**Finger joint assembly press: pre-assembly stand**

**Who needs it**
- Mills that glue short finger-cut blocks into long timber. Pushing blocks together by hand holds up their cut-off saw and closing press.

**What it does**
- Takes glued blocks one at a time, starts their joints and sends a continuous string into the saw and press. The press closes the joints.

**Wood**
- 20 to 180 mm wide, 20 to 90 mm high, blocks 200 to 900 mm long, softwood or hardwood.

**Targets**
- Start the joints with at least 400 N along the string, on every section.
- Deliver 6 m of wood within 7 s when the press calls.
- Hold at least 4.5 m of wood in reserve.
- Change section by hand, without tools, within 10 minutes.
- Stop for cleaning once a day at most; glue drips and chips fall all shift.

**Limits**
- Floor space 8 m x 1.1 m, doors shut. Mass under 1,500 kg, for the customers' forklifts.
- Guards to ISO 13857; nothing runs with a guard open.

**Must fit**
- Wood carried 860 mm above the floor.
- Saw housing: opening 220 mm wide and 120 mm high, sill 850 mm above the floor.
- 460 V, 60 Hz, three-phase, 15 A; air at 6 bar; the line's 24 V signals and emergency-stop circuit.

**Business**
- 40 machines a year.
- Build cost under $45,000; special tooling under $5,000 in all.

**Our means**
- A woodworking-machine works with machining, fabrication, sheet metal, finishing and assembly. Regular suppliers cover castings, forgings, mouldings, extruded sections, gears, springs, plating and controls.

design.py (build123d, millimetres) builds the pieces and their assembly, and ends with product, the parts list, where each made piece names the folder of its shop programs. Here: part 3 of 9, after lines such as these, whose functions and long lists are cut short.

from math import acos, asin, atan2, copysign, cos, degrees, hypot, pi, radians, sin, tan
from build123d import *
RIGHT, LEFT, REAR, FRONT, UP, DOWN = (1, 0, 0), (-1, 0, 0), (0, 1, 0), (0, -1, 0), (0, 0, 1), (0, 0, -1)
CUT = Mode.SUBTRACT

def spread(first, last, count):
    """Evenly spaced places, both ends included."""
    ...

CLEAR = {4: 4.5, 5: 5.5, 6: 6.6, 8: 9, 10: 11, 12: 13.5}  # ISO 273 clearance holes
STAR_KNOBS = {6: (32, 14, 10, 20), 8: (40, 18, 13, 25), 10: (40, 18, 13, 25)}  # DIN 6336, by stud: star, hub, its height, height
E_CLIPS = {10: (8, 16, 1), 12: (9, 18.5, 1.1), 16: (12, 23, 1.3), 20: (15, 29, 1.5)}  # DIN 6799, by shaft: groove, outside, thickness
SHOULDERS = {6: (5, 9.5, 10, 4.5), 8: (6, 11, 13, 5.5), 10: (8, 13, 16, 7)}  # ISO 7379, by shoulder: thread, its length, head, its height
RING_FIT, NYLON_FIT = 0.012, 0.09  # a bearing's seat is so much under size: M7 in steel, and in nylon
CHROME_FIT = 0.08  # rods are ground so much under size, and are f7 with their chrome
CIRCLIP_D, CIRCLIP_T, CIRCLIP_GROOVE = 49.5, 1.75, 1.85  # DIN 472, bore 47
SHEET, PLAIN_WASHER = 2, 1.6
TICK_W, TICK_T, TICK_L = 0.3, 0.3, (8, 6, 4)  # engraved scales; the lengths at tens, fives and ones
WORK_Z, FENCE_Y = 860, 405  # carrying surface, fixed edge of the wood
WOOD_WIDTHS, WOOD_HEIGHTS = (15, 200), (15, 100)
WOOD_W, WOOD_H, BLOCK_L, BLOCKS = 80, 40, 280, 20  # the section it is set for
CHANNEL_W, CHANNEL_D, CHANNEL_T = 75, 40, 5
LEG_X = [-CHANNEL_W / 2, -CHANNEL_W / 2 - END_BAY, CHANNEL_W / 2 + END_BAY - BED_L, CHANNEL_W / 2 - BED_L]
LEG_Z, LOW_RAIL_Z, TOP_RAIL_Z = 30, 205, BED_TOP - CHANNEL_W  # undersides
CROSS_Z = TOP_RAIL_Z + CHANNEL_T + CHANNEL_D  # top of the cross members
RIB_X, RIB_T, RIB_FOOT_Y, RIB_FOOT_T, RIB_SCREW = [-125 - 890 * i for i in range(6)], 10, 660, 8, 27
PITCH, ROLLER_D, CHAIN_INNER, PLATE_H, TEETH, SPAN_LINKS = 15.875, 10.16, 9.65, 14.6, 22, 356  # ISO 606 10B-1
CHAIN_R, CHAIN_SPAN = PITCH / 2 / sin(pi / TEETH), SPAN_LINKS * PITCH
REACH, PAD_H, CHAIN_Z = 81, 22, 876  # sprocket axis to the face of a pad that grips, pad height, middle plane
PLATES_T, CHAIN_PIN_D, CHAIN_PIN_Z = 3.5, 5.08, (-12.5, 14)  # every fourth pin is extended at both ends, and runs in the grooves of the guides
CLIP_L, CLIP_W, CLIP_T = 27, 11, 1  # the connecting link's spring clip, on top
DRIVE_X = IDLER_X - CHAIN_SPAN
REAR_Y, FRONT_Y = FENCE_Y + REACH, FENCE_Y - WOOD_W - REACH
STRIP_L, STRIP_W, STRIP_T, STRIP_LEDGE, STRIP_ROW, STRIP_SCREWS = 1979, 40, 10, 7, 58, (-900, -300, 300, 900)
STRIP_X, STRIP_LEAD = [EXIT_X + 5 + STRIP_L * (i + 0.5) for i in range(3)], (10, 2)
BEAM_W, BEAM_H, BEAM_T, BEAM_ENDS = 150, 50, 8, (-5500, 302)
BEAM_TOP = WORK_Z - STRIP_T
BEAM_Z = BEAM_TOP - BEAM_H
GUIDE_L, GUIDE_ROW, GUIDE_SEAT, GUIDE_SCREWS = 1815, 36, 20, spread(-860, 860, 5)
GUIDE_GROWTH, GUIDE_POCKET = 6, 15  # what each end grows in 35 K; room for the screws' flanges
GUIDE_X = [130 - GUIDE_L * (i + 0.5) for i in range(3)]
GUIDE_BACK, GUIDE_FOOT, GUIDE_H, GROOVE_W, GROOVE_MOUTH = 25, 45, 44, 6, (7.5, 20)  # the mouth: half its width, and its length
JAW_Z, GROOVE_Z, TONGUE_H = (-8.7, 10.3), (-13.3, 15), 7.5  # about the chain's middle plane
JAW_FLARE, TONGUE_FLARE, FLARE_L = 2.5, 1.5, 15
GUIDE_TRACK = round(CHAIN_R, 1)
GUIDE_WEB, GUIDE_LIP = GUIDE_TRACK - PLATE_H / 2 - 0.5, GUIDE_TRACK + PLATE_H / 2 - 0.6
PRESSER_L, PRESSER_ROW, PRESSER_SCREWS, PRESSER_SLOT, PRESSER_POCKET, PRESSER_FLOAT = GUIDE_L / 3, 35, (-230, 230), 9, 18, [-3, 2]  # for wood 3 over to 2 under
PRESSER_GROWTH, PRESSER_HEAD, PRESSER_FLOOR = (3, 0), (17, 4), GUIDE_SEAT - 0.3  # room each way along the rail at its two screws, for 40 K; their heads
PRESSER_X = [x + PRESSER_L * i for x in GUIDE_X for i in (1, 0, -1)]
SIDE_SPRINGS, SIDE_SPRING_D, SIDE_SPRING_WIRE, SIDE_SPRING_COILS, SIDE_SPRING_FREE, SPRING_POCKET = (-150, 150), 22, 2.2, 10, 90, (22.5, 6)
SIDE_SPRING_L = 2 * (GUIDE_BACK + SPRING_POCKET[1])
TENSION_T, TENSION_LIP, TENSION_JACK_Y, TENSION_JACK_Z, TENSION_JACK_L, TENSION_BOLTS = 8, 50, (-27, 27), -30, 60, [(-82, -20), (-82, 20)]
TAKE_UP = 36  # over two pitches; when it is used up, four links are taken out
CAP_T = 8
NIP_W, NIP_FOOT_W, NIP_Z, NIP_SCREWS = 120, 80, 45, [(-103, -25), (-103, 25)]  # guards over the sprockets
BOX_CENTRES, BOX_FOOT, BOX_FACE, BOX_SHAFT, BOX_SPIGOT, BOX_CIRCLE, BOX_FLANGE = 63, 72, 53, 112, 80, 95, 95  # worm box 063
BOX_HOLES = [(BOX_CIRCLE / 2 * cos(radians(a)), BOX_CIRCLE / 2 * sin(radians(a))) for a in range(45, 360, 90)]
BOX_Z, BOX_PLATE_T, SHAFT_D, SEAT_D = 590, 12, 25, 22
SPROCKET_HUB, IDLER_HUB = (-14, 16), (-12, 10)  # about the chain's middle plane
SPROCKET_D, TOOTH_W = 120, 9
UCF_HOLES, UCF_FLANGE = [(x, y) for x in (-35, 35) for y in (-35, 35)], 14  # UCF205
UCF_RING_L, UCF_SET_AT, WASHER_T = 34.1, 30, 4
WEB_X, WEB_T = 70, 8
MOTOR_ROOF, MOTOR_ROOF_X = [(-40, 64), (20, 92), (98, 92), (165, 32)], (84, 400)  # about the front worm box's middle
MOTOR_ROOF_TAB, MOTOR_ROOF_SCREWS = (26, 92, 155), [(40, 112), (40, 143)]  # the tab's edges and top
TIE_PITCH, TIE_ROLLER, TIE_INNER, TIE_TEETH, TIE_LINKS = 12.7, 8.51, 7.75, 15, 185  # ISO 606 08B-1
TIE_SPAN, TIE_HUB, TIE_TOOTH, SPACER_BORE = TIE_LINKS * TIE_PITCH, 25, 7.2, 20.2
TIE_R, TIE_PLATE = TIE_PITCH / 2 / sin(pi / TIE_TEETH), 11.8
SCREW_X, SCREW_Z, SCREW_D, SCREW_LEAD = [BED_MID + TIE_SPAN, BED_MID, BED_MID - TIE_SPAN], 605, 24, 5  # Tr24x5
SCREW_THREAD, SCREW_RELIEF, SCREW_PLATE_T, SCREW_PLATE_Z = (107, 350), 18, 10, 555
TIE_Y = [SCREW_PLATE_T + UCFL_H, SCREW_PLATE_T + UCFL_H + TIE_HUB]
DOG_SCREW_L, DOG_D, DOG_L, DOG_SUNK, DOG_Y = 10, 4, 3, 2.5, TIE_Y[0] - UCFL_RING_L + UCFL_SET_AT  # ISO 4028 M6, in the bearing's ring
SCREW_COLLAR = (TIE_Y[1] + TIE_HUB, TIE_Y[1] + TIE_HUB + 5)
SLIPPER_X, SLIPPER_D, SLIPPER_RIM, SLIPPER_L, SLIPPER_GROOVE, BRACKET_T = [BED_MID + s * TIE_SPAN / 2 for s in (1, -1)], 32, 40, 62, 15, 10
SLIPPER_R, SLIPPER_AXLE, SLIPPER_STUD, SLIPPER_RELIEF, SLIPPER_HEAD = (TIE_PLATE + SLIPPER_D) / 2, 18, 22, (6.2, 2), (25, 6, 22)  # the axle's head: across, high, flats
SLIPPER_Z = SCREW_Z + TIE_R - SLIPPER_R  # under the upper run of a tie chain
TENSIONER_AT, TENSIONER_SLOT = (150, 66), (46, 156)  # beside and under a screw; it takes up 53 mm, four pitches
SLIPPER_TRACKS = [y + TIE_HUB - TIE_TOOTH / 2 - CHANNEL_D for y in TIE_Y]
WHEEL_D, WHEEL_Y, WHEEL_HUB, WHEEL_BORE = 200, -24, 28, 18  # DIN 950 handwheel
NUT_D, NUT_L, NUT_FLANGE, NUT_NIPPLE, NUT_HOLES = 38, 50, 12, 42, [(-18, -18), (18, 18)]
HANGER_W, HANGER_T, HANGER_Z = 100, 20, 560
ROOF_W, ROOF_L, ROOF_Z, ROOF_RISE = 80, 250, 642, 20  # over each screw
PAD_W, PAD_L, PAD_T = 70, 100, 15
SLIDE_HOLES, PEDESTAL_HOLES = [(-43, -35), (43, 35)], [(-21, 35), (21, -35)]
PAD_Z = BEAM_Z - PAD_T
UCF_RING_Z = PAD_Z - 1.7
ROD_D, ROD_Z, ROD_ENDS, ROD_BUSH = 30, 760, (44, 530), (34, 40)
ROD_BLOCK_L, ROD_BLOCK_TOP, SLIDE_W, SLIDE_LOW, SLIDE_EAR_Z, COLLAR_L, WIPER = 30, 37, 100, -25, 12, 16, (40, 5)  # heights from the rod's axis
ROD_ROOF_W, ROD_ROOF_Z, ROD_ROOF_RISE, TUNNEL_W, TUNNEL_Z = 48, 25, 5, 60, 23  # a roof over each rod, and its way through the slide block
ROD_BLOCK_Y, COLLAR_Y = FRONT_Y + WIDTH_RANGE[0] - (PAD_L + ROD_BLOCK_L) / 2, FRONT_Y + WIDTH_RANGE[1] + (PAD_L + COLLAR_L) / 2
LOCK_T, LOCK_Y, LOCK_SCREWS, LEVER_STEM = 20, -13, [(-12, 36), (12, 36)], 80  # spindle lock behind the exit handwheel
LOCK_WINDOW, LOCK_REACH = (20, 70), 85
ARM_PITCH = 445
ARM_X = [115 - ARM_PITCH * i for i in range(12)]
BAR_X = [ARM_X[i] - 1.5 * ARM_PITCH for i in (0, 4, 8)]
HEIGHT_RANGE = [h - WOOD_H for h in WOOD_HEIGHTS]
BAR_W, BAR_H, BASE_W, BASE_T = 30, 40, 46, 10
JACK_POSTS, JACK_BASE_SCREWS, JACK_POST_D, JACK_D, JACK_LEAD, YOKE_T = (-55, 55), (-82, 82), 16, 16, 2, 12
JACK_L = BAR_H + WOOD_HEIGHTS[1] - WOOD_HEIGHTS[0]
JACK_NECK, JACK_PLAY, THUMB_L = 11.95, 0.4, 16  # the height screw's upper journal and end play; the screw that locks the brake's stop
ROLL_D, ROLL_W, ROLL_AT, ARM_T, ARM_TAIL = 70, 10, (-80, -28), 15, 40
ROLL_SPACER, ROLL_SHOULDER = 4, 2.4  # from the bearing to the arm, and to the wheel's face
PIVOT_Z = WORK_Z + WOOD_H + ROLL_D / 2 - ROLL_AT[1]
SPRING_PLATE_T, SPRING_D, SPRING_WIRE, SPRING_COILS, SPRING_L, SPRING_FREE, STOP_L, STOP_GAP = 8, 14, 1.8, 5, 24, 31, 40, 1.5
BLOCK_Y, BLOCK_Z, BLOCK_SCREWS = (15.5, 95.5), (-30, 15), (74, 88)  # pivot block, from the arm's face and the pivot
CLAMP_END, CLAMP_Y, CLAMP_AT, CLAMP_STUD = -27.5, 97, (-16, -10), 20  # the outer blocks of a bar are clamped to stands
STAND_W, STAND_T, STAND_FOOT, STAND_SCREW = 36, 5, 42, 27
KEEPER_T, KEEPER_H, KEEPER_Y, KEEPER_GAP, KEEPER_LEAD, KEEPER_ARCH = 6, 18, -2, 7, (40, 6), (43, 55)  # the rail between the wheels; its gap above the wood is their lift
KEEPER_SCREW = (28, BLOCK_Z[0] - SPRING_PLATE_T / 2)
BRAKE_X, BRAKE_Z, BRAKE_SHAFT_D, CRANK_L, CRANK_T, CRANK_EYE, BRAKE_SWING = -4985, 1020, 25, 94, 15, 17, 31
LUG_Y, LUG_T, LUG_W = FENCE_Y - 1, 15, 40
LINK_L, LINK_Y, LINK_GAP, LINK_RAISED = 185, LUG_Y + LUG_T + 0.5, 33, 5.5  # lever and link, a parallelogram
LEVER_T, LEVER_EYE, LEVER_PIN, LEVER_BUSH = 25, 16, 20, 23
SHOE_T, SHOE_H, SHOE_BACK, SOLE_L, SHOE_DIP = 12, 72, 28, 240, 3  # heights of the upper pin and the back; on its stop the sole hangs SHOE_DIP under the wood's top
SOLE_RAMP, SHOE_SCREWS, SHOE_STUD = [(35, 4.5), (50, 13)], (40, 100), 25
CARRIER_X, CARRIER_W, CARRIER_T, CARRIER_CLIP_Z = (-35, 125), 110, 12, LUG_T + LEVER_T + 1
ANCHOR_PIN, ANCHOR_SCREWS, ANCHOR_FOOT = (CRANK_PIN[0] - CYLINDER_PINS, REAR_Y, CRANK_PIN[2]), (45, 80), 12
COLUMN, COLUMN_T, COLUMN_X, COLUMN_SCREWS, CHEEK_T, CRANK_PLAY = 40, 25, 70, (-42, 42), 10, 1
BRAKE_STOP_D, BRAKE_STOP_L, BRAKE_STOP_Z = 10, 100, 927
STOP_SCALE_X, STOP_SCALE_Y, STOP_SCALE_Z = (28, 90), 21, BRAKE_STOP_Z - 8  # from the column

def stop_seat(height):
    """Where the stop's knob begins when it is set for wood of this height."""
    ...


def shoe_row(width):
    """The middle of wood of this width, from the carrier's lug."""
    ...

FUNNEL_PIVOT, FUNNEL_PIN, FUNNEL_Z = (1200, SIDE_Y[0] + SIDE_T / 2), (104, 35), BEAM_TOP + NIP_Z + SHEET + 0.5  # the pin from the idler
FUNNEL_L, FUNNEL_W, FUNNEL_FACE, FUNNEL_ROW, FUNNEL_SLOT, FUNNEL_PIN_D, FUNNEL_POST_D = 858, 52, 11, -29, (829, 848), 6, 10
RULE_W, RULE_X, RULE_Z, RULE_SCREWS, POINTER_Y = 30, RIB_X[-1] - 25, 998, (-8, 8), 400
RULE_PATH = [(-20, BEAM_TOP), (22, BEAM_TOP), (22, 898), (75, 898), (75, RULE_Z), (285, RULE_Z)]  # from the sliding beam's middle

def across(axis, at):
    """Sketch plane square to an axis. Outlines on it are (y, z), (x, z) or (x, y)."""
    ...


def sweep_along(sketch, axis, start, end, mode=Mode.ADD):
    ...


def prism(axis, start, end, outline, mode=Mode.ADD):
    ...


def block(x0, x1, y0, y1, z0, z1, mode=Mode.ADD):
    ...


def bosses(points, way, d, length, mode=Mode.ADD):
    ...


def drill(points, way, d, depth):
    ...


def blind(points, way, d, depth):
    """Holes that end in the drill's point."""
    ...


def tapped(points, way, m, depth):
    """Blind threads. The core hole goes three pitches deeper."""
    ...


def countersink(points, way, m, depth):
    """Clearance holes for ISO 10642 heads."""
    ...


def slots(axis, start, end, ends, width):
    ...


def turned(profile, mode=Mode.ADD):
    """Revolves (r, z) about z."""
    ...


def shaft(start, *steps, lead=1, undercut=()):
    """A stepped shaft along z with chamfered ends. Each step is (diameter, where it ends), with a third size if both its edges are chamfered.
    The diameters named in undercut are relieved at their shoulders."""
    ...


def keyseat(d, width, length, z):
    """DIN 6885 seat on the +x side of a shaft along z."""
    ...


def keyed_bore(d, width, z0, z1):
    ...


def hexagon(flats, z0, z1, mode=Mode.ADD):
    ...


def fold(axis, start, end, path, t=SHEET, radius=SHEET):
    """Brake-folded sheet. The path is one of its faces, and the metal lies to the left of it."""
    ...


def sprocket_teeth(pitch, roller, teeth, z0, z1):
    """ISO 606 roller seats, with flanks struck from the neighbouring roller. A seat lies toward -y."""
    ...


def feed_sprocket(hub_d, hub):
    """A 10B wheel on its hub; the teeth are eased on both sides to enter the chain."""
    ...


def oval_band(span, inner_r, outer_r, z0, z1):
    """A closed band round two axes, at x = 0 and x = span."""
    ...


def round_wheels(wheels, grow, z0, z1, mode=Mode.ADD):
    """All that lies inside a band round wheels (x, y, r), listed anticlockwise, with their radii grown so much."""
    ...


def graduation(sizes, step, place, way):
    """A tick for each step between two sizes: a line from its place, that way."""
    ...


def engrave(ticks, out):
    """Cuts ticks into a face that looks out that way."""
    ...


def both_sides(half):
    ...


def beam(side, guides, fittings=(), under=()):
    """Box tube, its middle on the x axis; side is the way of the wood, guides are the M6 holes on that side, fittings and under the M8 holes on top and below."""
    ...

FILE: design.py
def make_fixed_beam():
    jacks = [x + dx for x in BAR_X for dx in JACK_BASE_SCREWS]
    brake = [BRAKE_X + COLUMN_X + dx for dx in COLUMN_SCREWS] + [ANCHOR_PIN[0] + dx for dx in ANCHOR_SCREWS]
    stands = [(x + CLAMP_AT[0], CLAMP_Y + STAND_T - STAND_SCREW - REACH) for x in ARM_X[::4] + ARM_X[3::4]]
    return beam(-1, [(x + dx, GUIDE_ROW) for x in GUIDE_X for dx in GUIDE_SCREWS], [(x, 0) for x in jacks + brake] + stands)


def make_sliding_beam():
    rails = [(x + dx, PRESSER_ROW) for x in PRESSER_X for dx in PRESSER_SCREWS]
    return beam(1, rails + [(RULE_X, y) for y in RULE_SCREWS], under=[(x + dx, y) for x in LEG_X for dx, y in SLIDE_HOLES])


def make_beam_pad():
    with BuildPart() as part:
        block(-PAD_W / 2, PAD_W / 2, -PAD_L / 2, PAD_L / 2, 0, PAD_T)
        drill([(x, y, 0) for x, y in PEDESTAL_HOLES], UP, 8, PAD_T)
    return part.part


def make_beam_cap():
    with BuildPart() as part:
        block(0, CAP_T, (BEAM_T - BEAM_W) / 2, (BEAM_W - BEAM_T) / 2, BEAM_T / 2, BEAM_H - BEAM_T - 1)
    return part.part


def make_bearing_plate():
    with BuildPart() as part:
        block(-80, 80, -60, 60, 0, PAD_T)
        drill([(0, 0, 0)], UP, 32, PAD_T)
        drill([(x, y, 0) for x, y in UCF_HOLES], UP, 10, PAD_T)
    return part.part


def make_drive_web():
    with BuildPart() as part:
        block(-WEB_T / 2, WEB_T / 2, -55, 55, 0, PAD_Z - BOX_Z - BOX_FACE - BOX_PLATE_T)
        drill([(WEB_T / 2, y, z - BOX_FACE - BOX_PLATE_T) for y, z in MOTOR_ROOF_SCREWS], LEFT, 6, WEB_T)
    return part.part


def make_gearbox_plate():
    with BuildPart() as part:
        block(-80, 80, -60, 60, 0, BOX_PLATE_T)
        drill([(0, 0, 0)], UP, BOX_SPIGOT, BOX_PLATE_T)  # H8 on the side spigot of a worm box 063
        drill([(x, y, 0) for x, y in BOX_HOLES], UP, CLEAR[8], BOX_PLATE_T)
    return part.part


def make_motor_roof():
    """Screwed to a web of the front drive by its tab, it sheds glue and chips past the motor's fins and cowl."""
    web, level, (y0, y1, top) = WEB_X + WEB_T / 2, MOTOR_ROOF[1][1], MOTOR_ROOF_TAB
    with BuildPart() as part:
        fold("x", *MOTOR_ROOF_X, MOTOR_ROOF, 3, 3)
        fold("y", y0, y1, [(web, top), (web, level), (MOTOR_ROOF_X[0], level)], 3, 3)
        drill([(web, y, z) for y, z in MOTOR_ROOF_SCREWS], RIGHT, CLEAR[6], 3)
    return part.part


def make_support_strip():
    """The wood rides on the 7 mm that stand out under the pads. Both ends have a lead-in."""
    half, edge, (run, fall) = STRIP_L / 2 - 0.25, REACH + STRIP_LEDGE, STRIP_LEAD
    with BuildPart() as part:
        prism("y", edge - STRIP_W, edge, both_sides([(half, 0), (half, STRIP_T - fall), (half - run, STRIP_T)]))
        countersink([(x, STRIP_ROW, STRIP_T) for x in STRIP_SCREWS], DOWN, 6, STRIP_T)
    return part.part


def guide_outline():
    """A C round the chain: its lower jaw carries the plates, its upper one clears the connecting link's clip, its tongue backs the rollers,
    and a groove in each jaw holds the long pins."""
    middle, tongue = CHAIN_Z - BEAM_TOP, round(CHAIN_R - ROLLER_D / 2 - 0.05, 1)
    near, far = GUIDE_TRACK - GROOVE_W / 2, GUIDE_TRACK + GROOVE_W / 2
    lower, upper = ([(GUIDE_LIP, jaw), (far, jaw), (far, floor), (near, floor), (near, jaw), (GUIDE_WEB, jaw), (GUIDE_WEB, side), (tongue, side)]
                    for jaw, floor, side in zip(JAW_Z, GROOVE_Z, (-TONGUE_H / 2, TONGUE_H / 2)))
    return [(GUIDE_BACK, 0), (GUIDE_FOOT, 0), (GUIDE_FOOT, STRIP_T + 0.3), (GUIDE_LIP, STRIP_T + 0.3), *[(y, middle + z) for y, z in lower + upper[::-1]],
            (GUIDE_LIP, GUIDE_H), (GUIDE_BACK, GUIDE_H)]


def guide_mouth(end):
    """Plan of the flare that leads pins and rollers into a guide's end; it runs on past the end by a quarter."""
    (half, length), track, throat = GROOVE_MOUTH, GUIDE_TRACK, GROOVE_W / 2 + 0.2
    root, past = end - copysign(length, end), end + copysign(length / 4, end)
    with BuildSketch(mode=Mode.PRIVATE) as mouth:
        Polygon((past, track - half), (root, track - throat), (root, track + throat), (past, track + half - 2), align=None)
        fillet(mouth.vertices().sort_by(lambda corner: abs(corner.X))[:2], GROOVE_W / 2)
    return mouth.sketch


def jaw_flare(end, jaw):
    """Side view of the flare that leads the plates in between a jaw and the tongue; it runs on past the end by a third."""
    middle, side, inward = CHAIN_Z - BEAM_TOP, copysign(1, jaw), -copysign(FLARE_L, end)
    tongue, root, past = side * TONGUE_H / 2, end + inward * 1.2, end - inward / 3
    with BuildSketch(across("y", GUIDE_WEB), mode=Mode.PRIVATE) as flare:
        Polygon(*[(x, middle + z + way * flare_by * (1 - (x - end) / inward))
                  for z, way, flare_by, places in ((jaw, side, JAW_FLARE, (past, root)), (tongue, -side, TONGUE_FLARE, (root, past))) for x in places], align=None)
        fillet(flare.vertices().sort_by(lambda corner: abs(corner.X))[:2], 2)
    return flare.sketch


def guide_bar(half, springs=()):
    """A length of the guide profile with flared ends, and pockets for springs in its back."""
    prism("x", -half, half, guide_outline())
    for end in (-half, half):
        sweep_along(guide_mouth(end), "z", 0, GUIDE_H, CUT)
        for jaw in JAW_Z:
            sweep_along(jaw_flare(end, jaw), "y", GUIDE_WEB, GUIDE_LIP, CUT)
    drill([(x, GUIDE_BACK, CHAIN_Z - BEAM_TOP) for x in springs], REAR, *SPRING_POCKET)


def fixed_guide(springs=()):
    """It is fixed in the middle, and slotted to grow toward its ends."""
    ends = [((x - GUIDE_GROWTH, GUIDE_ROW), (x + GUIDE_GROWTH, GUIDE_ROW)) for x in GUIDE_SCREWS if x]
    with BuildPart() as part:
        guide_bar(GUIDE_L / 2 - GUIDE_GROWTH, springs)
        for width, z in ((CLEAR[6], 0), (GUIDE_POCKET, GUIDE_SEAT)):
            drill([(0, GUIDE_ROW, z)], UP, width, GUIDE_H)
            slots("z", z, GUIDE_H, ends, width)
    return part.part


def make_chain_guide():
    return fixed_guide()


def make_return_guide():
    """On the sliding beam it also seats the springs of three pressure rails."""
    return fixed_guide([PRESSER_L * i + x for i in (-1, 0, 1) for x in SIDE_SPRINGS])


def presser_openings(width, open_back=False):
    """Plans of the room that the two screws' shoulders or heads of this width need, as the rail floats and grows."""
    r = width / 2 - (PRESSER_SLOT - 8) / 2
    far, near = (PRESSER_ROW - way - copysign(r, way) for way in PRESSER_FLOAT)
    near -= open_back * r
    with BuildSketch(mode=Mode.PRIVATE) as openings:
        for x, growth in zip(PRESSER_SCREWS, PRESSER_GROWTH):
            with Locations((x, (near + far) / 2)):
                RectangleRounded(width + 2 * growth, far - near, r)
    return openings.faces()


def make_pressure_rail():
    """Floats across the beam under two shoulder screws, each end for itself, and presses the front chain on the wood.
    The upstream screw takes the chain's drag; at the other one the rail is free to grow."""
    with BuildPart() as part:
        guide_bar((PRESSER_L - GUIDE_GROWTH) / 2, SIDE_SPRINGS)
        for slot, pocket in zip(presser_openings(PRESSER_SLOT), presser_openings(PRESSER_POCKET, open_back=True)):
            sweep_along(slot, "z", 0, GUIDE_H, CUT)
            sweep_along(Pos(0, 0, PRESSER_FLOOR) * pocket, "z", PRESSER_FLOOR, GUIDE_H, CUT)
    return part.part


def make_pressure_rail_screw():
    (m, thread, *_), (head, high) = SHOULDERS[8], PRESSER_HEAD
    with BuildPart() as part:
        shaft(-thread, (m, 0), (7.96, GUIDE_SEAT), (head, GUIDE_SEAT + high), lead=0.5)
        hexagon(4, GUIDE_SEAT + 1, GUIDE_SEAT + high, CUT)
    return part.part


def make_side_spring():
    """The room of a coil spring, as fitted; free, it is SIDE_SPRING_FREE long. It gives 86 N, and 3.1 N more for each millimetre."""
    return ring(SIDE_SPRING_D - 2 * SIDE_SPRING_WIRE, SIDE_SPRING_D, SIDE_SPRING_L)


def make_feed_chain():
    """10B-1 with extended pins, and a hollow polyurethane pad on each outer link.
    The pads are drawn solid and as they grip; the plates are two bands and the long pins two ridges, with rollers only at the sprockets"""
    links = [(i * PITCH, -CHAIN_R) for i in range(SPAN_LINKS)]
    links += [(CHAIN_SPAN + CHAIN_R * sin(2 * pi * i / TEETH), -CHAIN_R * cos(2 * pi * i / TEETH)) for i in range(TEETH // 2)]
    links = [Vector(p) for p in links] + [Vector(CHAIN_SPAN - x, -y) for x, y in links]
    back, face, outline = PLATE_H / 2 + 3, REACH - CHAIN_R, []
    for a, b in zip(links[::2], links[1::2]):
        along = (b - a).normalized()
        out = along.cross(Vector(UP))
        outline += [(a + b) / 2 + along * u + out * v for u, v in ((-14, back), (-9, face), (9, face), (14, back))]
    with BuildPart() as part:
        with BuildSketch(across("z", -PAD_H / 2)):
            add(Face(Wire.make_polygon(outline)))
            with Locations((CHAIN_SPAN / 2, 0)):
                SlotCenterToCenter(CHAIN_SPAN, 2 * CHAIN_R + PLATE_H, mode=CUT)
        extrude(amount=PAD_H)
        for z in (CHAIN_INNER / 2, -CHAIN_INNER / 2 - PLATES_T):
            oval_band(CHAIN_SPAN, CHAIN_R - PLATE_H / 2, CHAIN_R + PLATE_H / 2 + 1, z, z + PLATES_T)
        for z0, z1 in ((CHAIN_PIN_Z[0], -CHAIN_INNER / 2), (CHAIN_INNER / 2, CHAIN_PIN_Z[1])):
            oval_band(CHAIN_SPAN, CHAIN_R - CHAIN_PIN_D / 2, CHAIN_R + CHAIN_PIN_D / 2, z0, z1)
        with BuildSketch(across("z", CHAIN_INNER / 2 + PLATES_T)), Locations((CHAIN_SPAN - 5.5 * PITCH, CHAIN_R)):
            SlotOverall(CLIP_L, CLIP_W)
        extrude(amount=CLIP_T)
        bosses([(p.X, p.Y, -CHAIN_INNER / 2) for p in links if not 3 * PITCH < p.X < CHAIN_SPAN - 3 * PITCH], UP, ROLLER_D, CHAIN_INNER)
    return part.part


def make_drive_sprocket():
    with BuildPart() as part:
        feed_sprocket(55, SPROCKET_HUB)
        keyed_bore(SEAT_D, 6, *SPROCKET_HUB)
    return part.part


def make_idler_sprocket():
    low, top = IDLER_HUB
    with BuildPart() as part:
        feed_sprocket(65, IDLER_HUB)
        drill([(0, 0, low)], UP, 47 - RING_FIT, 7 - low)  # M7 seat of a 6204
        drill([(0, 0, -7)], DOWN, CIRCLIP_D, CIRCLIP_GROOVE)
        drill([(0, 0, 7)], UP, 41, top - 7)
    return part.part


def make_idler_circlip():
    with BuildPart() as part:
        add(ring(CIRCLIP_D - 8, CIRCLIP_D, CIRCLIP_T))
        bosses([(19, y, 0) for y in (-8, 8)], UP, 6.4, CIRCLIP_T)
        drill([(19, y, 0) for y in (-8, 8)], UP, 2.5, CIRCLIP_T)
        block(0, CIRCLIP_D, -5.5, 5.5, 0, CIRCLIP_T, CUT)
    return part.part


def make_drive_shaft():
    """z = 0 in the middle of the worm box. Its collar rests on the flange bearing, which alone locates it; it is free to slide on its key in the hollow shaft."""
    low, chain = 0.5 - BOX_SHAFT / 2, CHAIN_Z - BOX_Z
    top = chain + SPROCKET_HUB[1] - 0.5
    with BuildPart() as part:
        shaft(low, (SHAFT_D, UCF_RING_Z - BOX_Z), (30, chain + SPROCKET_HUB[0]), (SEAT_D, top), undercut=(SHAFT_D, SEAT_D))
        keyseat(SHAFT_D, 8, 80, 0)
        keyseat(SEAT_D, 6, 25, chain + 1)
        tapped([(0, 0, top)], DOWN, 8, 20)
    return part.part


def make_end_washer():
    return ring(CLEAR[8], 36, WASHER_T)


def make_tension_slide():
    """Carries the idler; two jack screws in its lip bear on the beam's cap."""
    with BuildPart() as part:
        fold("y", -40, 40, [(TENSION_BOLTS[0][0] - TAKE_UP - 13, 0), (TENSION_LIP, 0), (TENSION_LIP, -50)], TENSION_T, 10)
        slots("z", 0, TENSION_T, [((x - TAKE_UP, y), (x + 3, y)) for x, y in TENSION_BOLTS], CLEAR[8])
        countersink([(0, 0, 0)], UP, 8, TENSION_T)
        drill([(TENSION_LIP, y, TENSION_JACK_Z) for y in TENSION_JACK_Y], RIGHT, 10, TENSION_T)
    return part.part


def make_idler_axle():
    """z = 0 in the chain's middle plane."""
    low = BEAM_TOP + TENSION_T - CHAIN_Z
    with BuildPart() as part:
        shaft(low, (40, IDLER_HUB[0]), (26, -7), (20, 6.5), lead=0.5, undercut=(20,))  # k5 seat of a 6204
        drill([(0, 0, low)], UP, 8, 30)
    return part.part


def make_drive_guard():
    """About the drive shaft, on the beam's top. It covers the chain's nip, and screens it from the exit."""
    end, x = BEAM_ENDS[0] - DRIVE_X, -REACH - 7
    with BuildPart() as part:
        fold("y", -NIP_W / 2, NIP_W / 2, [(end, 0), (x, 0), (x, NIP_Z), (70, NIP_Z)])
        for s in (-1, 1):
            block(end, x, s * NIP_FOOT_W / 2, s * NIP_W / 2, 0, STRIP_T + 2, CUT)
        drill([(0, 0, NIP_Z)], UP, 42, SHEET)
        drill([(*at, 0) for at in NIP_SCREWS], UP, CLEAR[6], SHEET)
    return part.part


def make_idler_guard():
    """About the idler's axle, under the slide's bolts. It leaves room for the take-up."""
    foot, x, end = TENSION_BOLTS[0][0] - 14, -SPROCKET_D / 2 - 6, REACH + TAKE_UP + 3
    with BuildPart() as part:
        fold("y", -NIP_FOOT_W / 2, NIP_FOOT_W / 2, [(foot, TENSION_T), (x, TENSION_T), (x, NIP_Z), (end, NIP_Z), (end, STRIP_T + 2)])
        half = [(x + 4, NIP_W / 2), (end - 14, NIP_W / 2), (end - 4, NIP_FOOT_W / 2)]
        prism("z", NIP_Z, NIP_Z + SHEET, half + [(u, -v) for u, v in half[::-1]])
        drill([(*at, TENSION_T) for at in TENSION_BOLTS], UP, CLEAR[8], SHEET)
        drill([(*FUNNEL_PIN, NIP_Z)], UP, FUNNEL_PIN_D, SHEET)
    return part.part


# ======== Width setting
def make_guide_rod():
    with BuildPart() as part:
        shaft(ROD_ENDS[0], (ROD_D - CHROME_FIT, ROD_ENDS[1]), lead=2)
    return part.part

def make_rod_block():
    """z = 0 on the rod's axis, as for the pedestal and the slide block."""
    low, top = CROSS_Z - ROD_Z, ROD_BLOCK_TOP
    with BuildPart() as part:
        block(-PAD_W / 2, PAD_W / 2, -ROD_BLOCK_L / 2, ROD_BLOCK_L / 2, low, top)
        drill([(0, -ROD_BLOCK_L / 2, 0)], REAR, ROD_D, ROD_BLOCK_L)
        tapped([(x, 0, low) for x, _ in PEDESTAL_HOLES], UP, 8, 18)
        drill([(0, 0, 0)], UP, 8, top)
    return part.part


def make_rod_roof():
    """Reaches from the rod block to under the fixed beam, and keeps glue off the rod at every width."""
    with BuildPart() as part:
        fold("y", 0, REAR_Y - (PAD_L + ROD_BLOCK_L) / 2 - ROD_BLOCK_Y - 10, [(-ROD_ROOF_W / 2, 0), (0, ROD_ROOF_RISE), (ROD_ROOF_W / 2, 0)], 3, 3)
    return part.part


def make_pedestal():
    low, top = CROSS_Z - ROD_Z, PAD_Z - ROD_Z
    with BuildPart() as part:
        block(-PAD_W / 2, PAD_W / 2, -PAD_L / 2, PAD_L / 2, low, top)
        drill([(0, -PAD_L / 2, 0)], REAR, ROD_D, PAD_L)
        drill([(x, y, low) for x, y in PEDESTAL_HOLES], UP, CLEAR[8], top - low)
    return part.part


def make_slide_block():
    """Its two ears straddle the rod's roof, and are screwed to the sliding beam."""
    top = BEAM_Z - ROD_Z
    with BuildPart() as part:
        block(-PAD_W / 2, PAD_W / 2, -PAD_L / 2, PAD_L / 2, SLIDE_LOW, top)
        block(-SLIDE_W / 2, SLIDE_W / 2, -PAD_L / 2, PAD_L / 2, SLIDE_EAR_Z, top)
        block(-TUNNEL_W / 2, TUNNEL_W / 2, -PAD_L / 2, PAD_L / 2, TUNNEL_Z, top, CUT)
        drill([(0, -PAD_L / 2, 0)], REAR, ROD_BUSH[0], PAD_L)  # H7
        drill([(x, y, top) for x, y in SLIDE_HOLES], DOWN, CLEAR[8], top - SLIDE_EAR_Z)
        for way in (REAR, FRONT):
            drill([(0, -way[1] * PAD_L / 2, 0)], way, *WIPER)
        drill([(0, 0, 0)], LEFT, 6, PAD_W / 2)  # grease enters between the bushes
    return part.part


def make_nut_hanger():
    z = SCREW_Z - HANGER_Z
    with BuildPart() as part:
        block(-HANGER_W / 2, HANGER_W / 2, 0, HANGER_T, 0, BEAM_Z - HANGER_Z)
        drill([(0, 0, z)], REAR, NUT_D + 1, HANGER_T)
        drill([(x, 0, z - drop) for x, drop in NUT_HOLES], REAR, CLEAR[6], HANGER_T)
    return part.part


def make_screw_roof():
    """It travels with the hanger, and sheds glue and chips over the whole thread that the widest wood lays bare."""
    with BuildPart() as part:
        fold("y", 0, ROOF_L, [(-ROOF_W / 2, 0), (0, ROOF_RISE), (ROOF_W / 2, 0)], 3, 3)
    return part.part


def make_width_nut():
    with BuildPart() as part:
        shaft(0, (NUT_D, HANGER_T), (63, HANGER_T + NUT_FLANGE, 0.5), (NUT_D, NUT_L))
        drill([(0, 0, 0)], UP, SCREW_D, NUT_L)  # Tr24x5
        drill([(x, y, HANGER_T) for x, y in NUT_HOLES], UP, 6, NUT_FLANGE)
        drill([(0, 0, NUT_NIPPLE)], REAR, 6, NUT_D / 2)
    return part.part


def width_screw(start, *steps):
    """z is the machine's y: bearing and sprocket seat, collar, relief, Tr24x5. The collar takes the push, and a dog point in the seat the pull."""
    shaft(start, *steps, (20, SCREW_COLLAR[0]), (28, SCREW_COLLAR[1]), (SCREW_RELIEF, SCREW_THREAD[0]), (SCREW_D, SCREW_THREAD[1]), undercut=(20,))
    for y in TIE_Y:
        keyseat(20, 6, 20, y + TIE_HUB / 2)
    blind([(0, -10, DOG_Y)], REAR, DOG_D, DOG_SUNK)


def make_handwheel_screw():
    start = WHEEL_Y - WHEEL_HUB + 0.5
    with BuildPart() as part:
        width_screw(start, (WHEEL_BORE, WHEEL_Y))
        keyseat(WHEEL_BORE, 6, 20, WHEEL_Y - WHEEL_HUB / 2)
        tapped([(0, 0, start)], UP, 6, 16)
    return part.part


def make_middle_screw():
    with BuildPart() as part:
        width_screw(SCREW_PLATE_T - 2)
    return part.part


def make_sprocket_spacer():
    with BuildPart() as part:
        shaft(0, (28, 2), (32, TIE_HUB), lead=0.5)
        keyed_bore(SPACER_BORE, 6, 0, TIE_HUB)
    return part.part


def make_tie_sprocket():
    with BuildPart() as part:
        sprocket_teeth(TIE_PITCH, TIE_ROLLER, TIE_TEETH, TIE_HUB - TIE_TOOTH, TIE_HUB)
        bosses([(0, 0, 0)], UP, 45, TIE_HUB)
        keyed_bore(20, 6, 0, TIE_HUB)
    return part.part


def make_tie_chain():
    """08B-1, round two sprockets and under the tensioner; +y is down. Drawn as a channel round the teeth"""
    half, wheels = TIE_INNER / 2, [(0, 0, TIE_R), (TIE_SPAN, 0, TIE_R), (*TENSIONER_AT, SLIPPER_R)]
    with BuildPart() as part:
        round_wheels(wheels, TIE_PLATE / 2, -half - 3, half + 3)
        round_wheels(wheels, -TIE_PLATE / 2, -half - 3, half + 3, CUT)
        round_wheels(wheels, 3.3, -half, half, CUT)
    return part.part


def hanging_bracket(low):
    """A flat bar under the top rail, for an axle as low as this."""
    block(-25, 25, CHANNEL_D - BRACKET_T, CHANNEL_D, round(low) - 20, TOP_RAIL_Z)
    fillet(edges().filter_by(Axis.Y).group_by(Axis.Z)[0], 10)


def make_slipper_bracket():
    with BuildPart() as part:
        hanging_bracket(SLIPPER_Z)
        drill([(0, CHANNEL_D, SLIPPER_Z)], FRONT, CLEAR[8], BRACKET_T)
    return part.part


def make_tensioner_bracket():
    """Its roller is pushed down the slot, on the lower run close to a sprocket, until the tie chain has no slack."""
    with BuildPart() as part:
        hanging_bracket(SCREW_Z - TENSIONER_SLOT[1])
        slots("y", CHANNEL_D - BRACKET_T, CHANNEL_D, [[(0, SCREW_Z - drop) for drop in TENSIONER_SLOT]], CLEAR[8])
    return part.part


def make_slipper_axle():
    """Its shoulder is drawn against the bracket, so that no plastic is clamped."""
    (head, high, flats), (relief, width), neck = SLIPPER_HEAD, SLIPPER_RELIEF, SLIPPER_L + 1
    with BuildPart() as part:
        shaft(-SLIPPER_STUD, (8, -width), (relief, 0), (SLIPPER_AXLE - 0.3, neck), (head, neck + high))
        for s in (-1, 1):
            block(-head, head, s * flats / 2, s * head, neck, neck + high, CUT)
    return part.part


def make_chain_slipper():
    """It has a track for either chain, and is free to turn on its axle."""
    steps = [step for z in SLIPPER_TRACKS for step in ((SLIPPER_RIM, z - SLIPPER_GROOVE / 2), (SLIPPER_D, z + SLIPPER_GROOVE / 2))]
    with BuildPart() as part:
        shaft(0, *steps, (SLIPPER_RIM, SLIPPER_L), lead=0)
        drill([(0, 0, 0)], UP, SLIPPER_AXLE, SLIPPER_L)
    return part.part


def width_ticks():
    return graduation(WOOD_WIDTHS, 1, lambda width: (1 - RULE_W / 2 + TICK_L[0], POINTER_Y - FENCE_Y + width + REACH, RULE_Z + SHEET), LEFT)


def make_width_rule():
    """Stands on the sliding beam and reaches over the wood. It is read through the last lid's window, from the exit handwheel."""
    with BuildPart() as part:
        fold("x", -RULE_W / 2, RULE_W / 2, RULE_PATH)
        drill([(0, y, BEAM_TOP) for y in RULE_SCREWS], UP, CLEAR[6], SHEET)
        engrave(width_ticks(), UP)
    return part.part


def make_width_pointer():
    """From the hood rib's face to the ticks."""
    reach = RIB_X[-1] - RIB_T / 2 - RULE_X + RULE_W / 2 - 1 - TICK_L[0]
    with BuildPart() as part:
        prism("z", 0, 4, [(0, -15), (0, 15), (-8, 15), (-reach, 0.5), (-reach, -0.5), (-8, -15)])
    return part.part


def make_spindle_lock():
    """About the screw's axis, on the skirt. The three screws are chained, so this one holds them all. Its arm carries the lever close to the handle."""
    near, far = LOCK_WINDOW
    with BuildPart() as part:
        with BuildSketch(across("y", -SHEET - LOCK_T)) as side:
            Polygon((20, -20), (20, 45), (-20, 45), (-20, 20), (-LOCK_REACH, 20), (-LOCK_REACH, -20), align=None)
            with Locations((-(near + far) / 2, 0)):
                Rectangle(far - near, 20, mode=CUT)
            fillet(side.vertices(), 3)
        sweep_along(side.sketch, "y", -SHEET - LOCK_T, -SHEET)
        drill([(0, -SHEET, 0)], FRONT, SPACER_BORE, LOCK_T)
        drill([(x, -SHEET, z) for x, z in LOCK_SCREWS], FRONT, CLEAR[6], LOCK_T)
        drill([(20, LOCK_Y, 0)], LEFT, 8.5, 20 + near)
        drill([(-LOCK_REACH, LOCK_Y, 0)], RIGHT, 8, LOCK_REACH - far)
    return part.part


def make_clamp_lever():
    """Its long stem brings the handle out beyond the handwheel's rim."""
    with BuildPart() as part:
        turned([*shank(8, LEVER_STEM), (4, 0), (6.75, 0), (6.75, 6), (8.75, 6), (8, 31), (0, 31)])
        with BuildSketch(across("y", -5)) as handle:
            Polygon((0, 14), (63, 37), (63, 45), (0, 28), align=None)
            fillet(handle.vertices(), 2.5)
        sweep_along(handle.sketch, "y", -5, 5)
    return part.part


def make_handwheel():
    """Three dished spokes and a grip; z points to the operator."""
    rim_r, rim_z, first = WHEEL_D / 2 - 10, 42, 70
    with BuildPart() as part:
        shaft(0, (42, WHEEL_HUB))
        with BuildSketch(Plane.XZ), Locations((rim_r, rim_z)):
            RectangleRounded(20, 22, 9)
        revolve(axis=Axis.Z)
        with BuildPart(mode=Mode.PRIVATE) as spoke:
            for r, z, w, h in ((12, 14, 30, 16), (rim_r, rim_z - 1, 17, 10)):
                with BuildSketch(Plane.YZ.offset(r)), Locations((0, z)):
                    RectangleRounded(w, h, 4)
            loft()
        with PolarLocations(0, 3, first):
            add(spoke.part)
        with BuildPart(mode=Mode.PRIVATE) as grip:
            turned([(0, 0), (7, 0), (7, 22), (11, 48), (10, 60), (5, 66), (0, 66)])
        with Locations((0, 0, rim_z)), PolarLocations(rim_r, 1, first + 240):
            add(grip.part)
        keyed_bore(WHEEL_BORE, 6, 0, WHEEL_HUB)
    return part.part


# ======== Hold-downs
def make_jack_base():
    with BuildPart() as part:
        block(-97, 97, -BASE_W / 2, BASE_W / 2, 0, BASE_T)
        drill([(0, 0, 0)], UP, 10, BASE_T)
        countersink([(x, 0, 0) for x in JACK_POSTS], UP, 8, BASE_T)
        countersink([(x, 0, BASE_T) for x in JACK_BASE_SCREWS], DOWN, 8, BASE_T)
    return part.part


def make_jack_post():
    with BuildPart() as part:
        shaft(0, (JACK_POST_D - CHROME_FIT, JACK_L), lead=0.5)
        tapped([(0, 0, 0)], UP, 8, 16)
        tapped([(0, 0, JACK_L)], DOWN, 8, 16)
    return part.part


def make_jack_yoke():
    with BuildPart() as part:
        block(-70, 70, -15, 15, 0, YOKE_T)
        drill([(0, 0, 0)], UP, 12, YOKE_T)
        drill([(x, 0, 0) for x in JACK_POSTS], UP, CLEAR[8], YOKE_T)
    return part.part


def make_height_screw():
    """M16, trapped between base and yoke; the knob is pinned on."""
    with BuildPart() as part:
        shaft(-8, (9.95, 0), (JACK_D, JACK_L - JACK_PLAY, 1), (JACK_NECK, JACK_L + YOKE_T + 21), lead=0.5)
        drill([(-10, 0, JACK_L + YOKE_T + 10)], RIGHT, 4, 20)
    return part.part


def make_star_knob():
    with BuildPart() as part:
        with BuildSketch(Plane.XY.offset(22)):
            Circle(31.5)
            with PolarLocations(36, 7):
                Circle(10, mode=CUT)
        extrude(amount=16)
        bosses([(0, 0, 0)], UP, 26, 22)
        drill([(0, 0, 0)], UP, 12, 22)
        drill([(-13, 0, 9)], RIGHT, 4, 26)
    return part.part


def make_thumb_screw():
    """DIN 464, M6."""
    with BuildPart() as part:
        turned([*shank(6, THUMB_L), (3, 0), (6, 0), (6, 10), (11.5, 10), (12, 10.5), (12, 14.5), (11.5, 15), (0, 15)])
    return part.part


def make_roller_bar():
    half = 1.5 * ARM_PITCH
    with BuildPart() as part:
        block(-half - 13, half + 13, -BAR_W / 2, BAR_W / 2, 0, BAR_H)
        drill([(0, 0, 0)], UP, JACK_D, BAR_H)
        drill([(x, 0, 0) for x in JACK_POSTS], UP, 20, BAR_H)  # H7 for the bushes
        tapped([(x, y - REACH, BAR_H) for x in spread(-half, half, 4) for y in BLOCK_SCREWS], DOWN, 6, 15)
    return part.part


def make_spring_plate():
    """Like the pivot block and the arm, drawn about the pivot, with y = 0 on the arm's front face."""
    z = BLOCK_Z[0]
    with BuildPart() as part:
        prism("z", z - SPRING_PLATE_T, z, [(-12.5, BLOCK_Y[0]), (20, KEEPER_Y), (ARM_TAIL + 10, KEEPER_Y), (ARM_TAIL + 10, 20), (12.5, 60),
                                           (12.5, BLOCK_Y[1]), (-12.5, BLOCK_Y[1])])
        drill([(0, y, z) for y in BLOCK_SCREWS], DOWN, CLEAR[6], SPRING_PLATE_T)
        drill([(ARM_TAIL, ARM_T / 2, z)], DOWN, 5, SPRING_PLATE_T)
        tapped([(KEEPER_SCREW[0], KEEPER_Y, KEEPER_SCREW[1])], REAR, 5, 12)
    return part.part


def pivot_body(end, back):
    block(end, 12.5, BLOCK_Y[0], back, *BLOCK_Z)
    drill([(0, y, BLOCK_Z[0]) for y in BLOCK_SCREWS], UP, CLEAR[6], BLOCK_Z[1] - BLOCK_Z[0])
    tapped([(0, BLOCK_Y[0], 0)], REAR, 8, 16)


def make_pivot_block():
    with BuildPart() as part:
        pivot_body(-12.5, BLOCK_Y[1])
    return part.part


def make_clamp_block():
    """The pivot block at each end of a bar. Its top edge is read against the stand's scale."""
    with BuildPart() as part:
        pivot_body(CLAMP_END, CLAMP_Y)
        tapped([(CLAMP_AT[0], CLAMP_Y, CLAMP_AT[1])], FRONT, 8, 18)
    return part.part


def height_ticks():
    return graduation(WOOD_HEIGHTS, 1, lambda height: (STAND_W / 2 - 0.5, STAND_T, PIVOT_Z + BLOCK_Z[1] + height - WOOD_H - BEAM_TOP), LEFT)


def make_bar_stand():
    """Holds one end of a roller bar at its height, so that the bar can't rock. y = 0 on the clamp block, z = 0 on the beam."""
    low, high = (PIVOT_Z + way - BEAM_TOP for way in HEIGHT_RANGE)
    with BuildPart() as part:
        fold("x", -STAND_W / 2, STAND_W / 2, [(STAND_T - STAND_FOOT, 0), (STAND_T, 0), (STAND_T, high + BLOCK_Z[1] + 4)], STAND_T, STAND_T)
        slots("y", 0, STAND_T, [((0, low + CLAMP_AT[1] - 1), (0, high + CLAMP_AT[1] + 1))], CLEAR[8])
        slots("z", 0, STAND_T, [[(0, STAND_T - STAND_SCREW + play) for play in (-1, 1)]], CLEAR[8])
        engrave(height_ticks(), REAR)
    return part.part


def make_roller_arm():
    """The spring lifts its tail, and so presses the wheel down."""
    (x, z), low, top = ROLL_AT, BLOCK_Z[0] + SPRING_L, BLOCK_Z[0] + STOP_L - STOP_GAP
    with BuildPart() as part:
        with BuildSketch(across("y", 0)) as side:
            with Locations((x / 2, z / 2)):
                SlotCenterToCenter(hypot(x, z), 22, rotation=degrees(atan2(z, x)))
            with Locations(((ARM_TAIL + 10) / 2, (low + top) / 2)):
                Rectangle(ARM_TAIL + 10, top - low)
        sweep_along(side.sketch, "y", 0, ARM_T)
        drill([(0, 0, 0)], REAR, 12, ARM_T)  # H7 for the bush
        drill([(x, 0, z)], REAR, 8, ARM_T)
        drill([(ARM_TAIL, ARM_T / 2, low)], UP, 8, top - low)
    return part.part


def make_arm_spring():
    """The room of a coil spring, as fitted; free, it is SPRING_FREE long."""
    return ring(SPRING_D - 2 * SPRING_WIRE, SPRING_D, SPRING_L)


def make_hold_down_wheel():
    """Its shoulder lies between bearing and arm, so it can't work off."""
    with BuildPart() as part:
        shaft(0, (ROLL_D, ROLL_W))
        drill([(0, 0, ROLL_SHOULDER)], UP, 22 - NYLON_FIT, ROLL_W)  # seat of a 608
        drill([(0, 0, 0)], UP, 19, ROLL_W)
    return part.part


def make_keeper_rail():
    """Passes all that the wheels can lift over, but lets no block climb on another between them. x = 0 at its bar's middle, z = 0 at the pivots."""
    (ear_x, ear_z), (run, rise), pivots, r = KEEPER_SCREW, KEEPER_LEAD, spread(-1.5 * ARM_PITCH, 1.5 * ARM_PITCH, 4), ROLL_D / 2
    low, half = WORK_Z + WOOD_H + KEEPER_GAP - PIVOT_Z, 2 * ARM_PITCH - 1
    with BuildPart() as part:
        with BuildSketch(across("y", -KEEPER_T)) as side:
            with Locations((ear_x, low)):
                Polygon((-half, 0), (half - run, 0), (half, rise), (half, KEEPER_H), (-half, KEEPER_H), align=None)
            with Locations(*[(x + ear_x, ear_z) for x in pivots]):
                Trapezoid(50, 16, 45)
            with Locations(*[(x + ROLL_AT[0], ROLL_AT[1] + 2) for x in pivots]):
                Circle(KEEPER_ARCH[1])
                Circle(KEEPER_ARCH[0], mode=CUT)
            with Locations(*[(x + ROLL_AT[0], low) for x in pivots]):
                Polygon((-r - run, 0), (-r - run, -r), (r, -r), (r, 2 * rise), (-r, 2 * rise), (-r, rise), align=None, mode=CUT)
                Rectangle(4 * r, r, align=(Align.CENTER, Align.MAX), mode=CUT)
        sweep_along(side.sketch, "y", -KEEPER_T, 0)
        drill([(x + ear_x, 0, ear_z) for x in pivots], FRONT, CLEAR[5], KEEPER_T)
    return part.part


# ======== Exit brake
def make_brake_base():
    with BuildPart() as part:
        block(-55, 55, -BASE_W / 2, BASE_W / 2, 0, BASE_T)
        drill([(x, 0, 0) for x in COLUMN_SCREWS], UP, CLEAR[8], BASE_T)
    return part.part


def make_brake_column():
    """Tapped for the stop screw, which meets the crank's eye, and for the thumb screw that locks it."""
    z = BRAKE_STOP_Z - BEAM_TOP - BASE_T
    with BuildPart() as part:
        block(-COLUMN_T / 2, COLUMN_T / 2, -COLUMN / 2, COLUMN / 2, 0, BRAKE_Z + 24 - BEAM_TOP - BASE_T)
        drill([(-COLUMN_T / 2, 0, z)], RIGHT, BRAKE_STOP_D, COLUMN_T)
        drill([(0, 0, z)], FRONT, 6, COLUMN / 2)
    return part.part


def knob_screw(m, length):
    """DIN 6336 star knob with its stud."""
    star, hub, neck, high = STAR_KNOBS[m]
    with BuildPart() as part:
        with BuildSketch(Plane.XY.offset(neck)):
            Circle(star / 2)
            with PolarLocations(star / 2 + 3, 7):
                Circle(star / 6, mode=CUT)
        extrude(amount=high - neck)
        turned([*shank(m, length), (m / 2, 0), (hub / 2, 0), (hub / 2, neck), (0, neck)])
    return part.part


def stop_ticks():
    star = STAR_KNOBS[BRAKE_STOP_D][2] - BRAKE_X - COLUMN_X
    return graduation(WOOD_HEIGHTS, 5, lambda height: (stop_seat(height) + star, STOP_SCALE_Y, STOP_SCALE_Z - 0.5 - BEAM_TOP - BASE_T), DOWN)


def make_stop_scale():
    """Lies under a bolt of the brake's base. The inner face of the stop's star shows the wood's height on it; one turn is 3 mm."""
    with BuildPart() as part:
        fold("x", *STOP_SCALE_X, [(-12, 0), (STOP_SCALE_Y, 0), (STOP_SCALE_Y, STOP_SCALE_Z - BEAM_TOP - BASE_T)])
        drill([(COLUMN_SCREWS[1], 0, 0)], UP, CLEAR[8], SHEET)
        engrave(stop_ticks(), REAR)
    return part.part


def make_brake_cheek():
    half, low = CHEEK_T / 2, -LINK_GAP - 16
    with BuildPart() as part:
        with BuildSketch(across("y", -half)) as side:
            Circle(24)
            Polygon((-24, 0), (-24, low), (COLUMN_X + 8, low), (COLUMN_X + 8, 24), (0, 24), align=None)
        sweep_along(side.sketch, "y", -half, half)
        drill([(0, -half, 0)], REAR, 28, CHEEK_T)  # H7 for the bush
    return part.part


def make_link_boss():
    with BuildPart() as part:
        add(ring(8, 22, REAR_Y - COLUMN / 2 - CHEEK_T - LINK_Y - ARM_T - 0.5))
    return part.part


def make_brake_shaft():
    with BuildPart() as part:
        shaft(0, (BRAKE_SHAFT_D - 0.05, REAR_Y + COLUMN / 2 + CHEEK_T + 2 - LINK_Y))
        drill([(-15, 0, REAR_Y - LINK_Y)], RIGHT, 8, 30)
    return part.part


def brake_arm(hub_r, bore, eye_r, bush, thickness):
    """From its hub to the bush of a pin in the shoe's carrier."""
    with BuildPart() as part:
        with BuildSketch(across("y", 0)) as side:
            Circle(hub_r)
            Polygon((0, 2 - hub_r), (0, hub_r - 2), (-LINK_L, eye_r - 2), (-LINK_L, 2 - eye_r), align=None)
            with Locations((-LINK_L, 0)):
                Circle(eye_r)
        sweep_along(side.sketch, "y", 0, thickness)
        drill([(0, 0, 0)], REAR, bore, thickness)
        drill([(-LINK_L, 0, 0)], REAR, bush, thickness)  # H7
    return part.part


def make_brake_lever():
    return brake_arm(20, BRAKE_SHAFT_D, LEVER_EYE, LEVER_BUSH, LEVER_T)


def make_brake_link():
    return brake_arm(11, 12, 11, 12, ARM_T)


def make_carrier_lug():
    """Like the carrier and the shoe, drawn about the upper pin. The links keep it level at every height."""
    (x0, x1), low, half = CARRIER_X, SHOE_BACK - SHOE_H, LUG_W / 2
    with BuildPart() as part:
        with BuildSketch(across("y", 0)) as side:
            Polygon((x0, low), (x1, low), (x1, low + CARRIER_T), (half, low + CARRIER_T), (half, LEVER_EYE), (-half, LEVER_EYE), (x0, low + CARRIER_T), align=None)
            fillet(side.vertices().group_by(Axis.Y)[-1], 12)
            fillet(side.vertices().sort_by_distance((half, low + CARRIER_T))[0], 8)
        sweep_along(side.sketch, "y", 0, LUG_T)
        drill([(0, 0, 0)], REAR, LEVER_PIN, LUG_T)
        drill([(0, 0, -LINK_GAP)], REAR, 8, LUG_T)
    return part.part


def make_carrier_pin():
    """Welded in the lug from the front. It bears the moment of the shoe, 66 N m over the widest wood."""
    (groove, _, t), r, end = E_CLIPS[LEVER_PIN], (LEVER_PIN - 0.05) / 2, CARRIER_CLIP_Z + 4.5
    z0, z1 = CARRIER_CLIP_Z, CARRIER_CLIP_Z + t + 0.1
    with BuildPart() as part:
        turned([(0, 0), (r, 0), (r, z0), (groove / 2, z0), (groove / 2, z1), (r, z1), (r, end - 0.5), (r - 0.5, end), (0, end)])
    return part.part


def shoe_ticks():
    return graduation(WOOD_WIDTHS, 5, lambda width: (CARRIER_X[1] - 0.5, shoe_row(width) - SHOE_T / 2, SHOE_BACK - SHOE_H + CARRIER_T), LEFT)


def make_shoe_carrier():
    """Reaches over the wood. The shoe is clamped under it on the wood's centre line, where its front face shows the width on the scale."""
    low = SHOE_BACK - SHOE_H
    with BuildPart() as part:
        block(*CARRIER_X, -CARRIER_W, 0, low, low + CARRIER_T)
        chamfer(part.edges().filter_by(Axis.Z).sort_by_distance((CARRIER_X[0], -CARRIER_W, low))[0], 15)
        slots("z", low, low + CARRIER_T, [[(x, shoe_row(width) + s * (CLEAR[6] - 6) / 2) for width, s in zip(WOOD_WIDTHS, (-1, 1))] for x in SHOE_SCREWS], CLEAR[6])
        engrave(shoe_ticks(), UP)
    return part.part


def make_brake_shoe():
    """A chromed skid, narrow enough for the smallest wood: 0.21 MPa at 6 bar. It waits on its stop, and the leading block runs in under its ramp."""
    half, back, nose = SOLE_L / 2, SHOE_BACK - SHOE_H, SOLE_L / 2 + SOLE_RAMP[-1][0]
    with BuildPart() as part:
        with BuildSketch(across("y", -SHOE_T / 2)) as side:
            Polygon((-half - 10, 2 - SHOE_H), (-half, -SHOE_H), (half, -SHOE_H), *[(half + run, rise - SHOE_H) for run, rise in SOLE_RAMP],
                    (nose, back), (-half - 10, back), align=None)
            fillet(side.vertices().group_by(Axis.Y)[-1], 5)
        sweep_along(side.sketch, "y", -SHOE_T / 2, SHOE_T / 2)
        tapped([(x, 0, back) for x in SHOE_SCREWS], DOWN, 6, 16)
    return part.part


def make_brake_crank():
    half = CRANK_T / 2
    with BuildPart() as part:
        with BuildSketch(across("y", -half)) as side:
            Circle(25)
            Polygon((-CRANK_EYE, -CRANK_L), (CRANK_EYE, -CRANK_L), (22, 0), (-22, 0), align=None)
            with Locations((0, -CRANK_L)):
                Circle(CRANK_EYE)
        sweep_along(side.sketch, "y", -half, half)
        drill([(0, -half, 0)], REAR, BRAKE_SHAFT_D, CRANK_T)
        drill([(0, -half, -CRANK_L)], REAR, 16, CRANK_T)
        drill([(-25, 0, 0)], RIGHT, 8, 50)
    return part.part


def make_crank_spacer():
    return ring(BRAKE_SHAFT_D + 1, 32, (COLUMN - CRANK_T - CRANK_PLAY) / 2)


def make_anchor_foot():
    with BuildPart() as part:
        block(-22, 95, -BASE_W / 2, BASE_W / 2, 0, ANCHOR_FOOT)
        drill([(x, 0, 0) for x in ANCHOR_SCREWS], UP, CLEAR[8], ANCHOR_FOOT)
    return part.part


def make_cylinder_anchor():
    """Eye for an ISO 15552 clevis, size 50."""
    half = 15.8
    with BuildPart() as part:
        block(-12.5, 12.5, -half, half, BEAM_TOP + ANCHOR_FOOT - ANCHOR_PIN[2], 12)
        drill([(0, -half, 0)], REAR, 12, 2 * half)
    return part.part
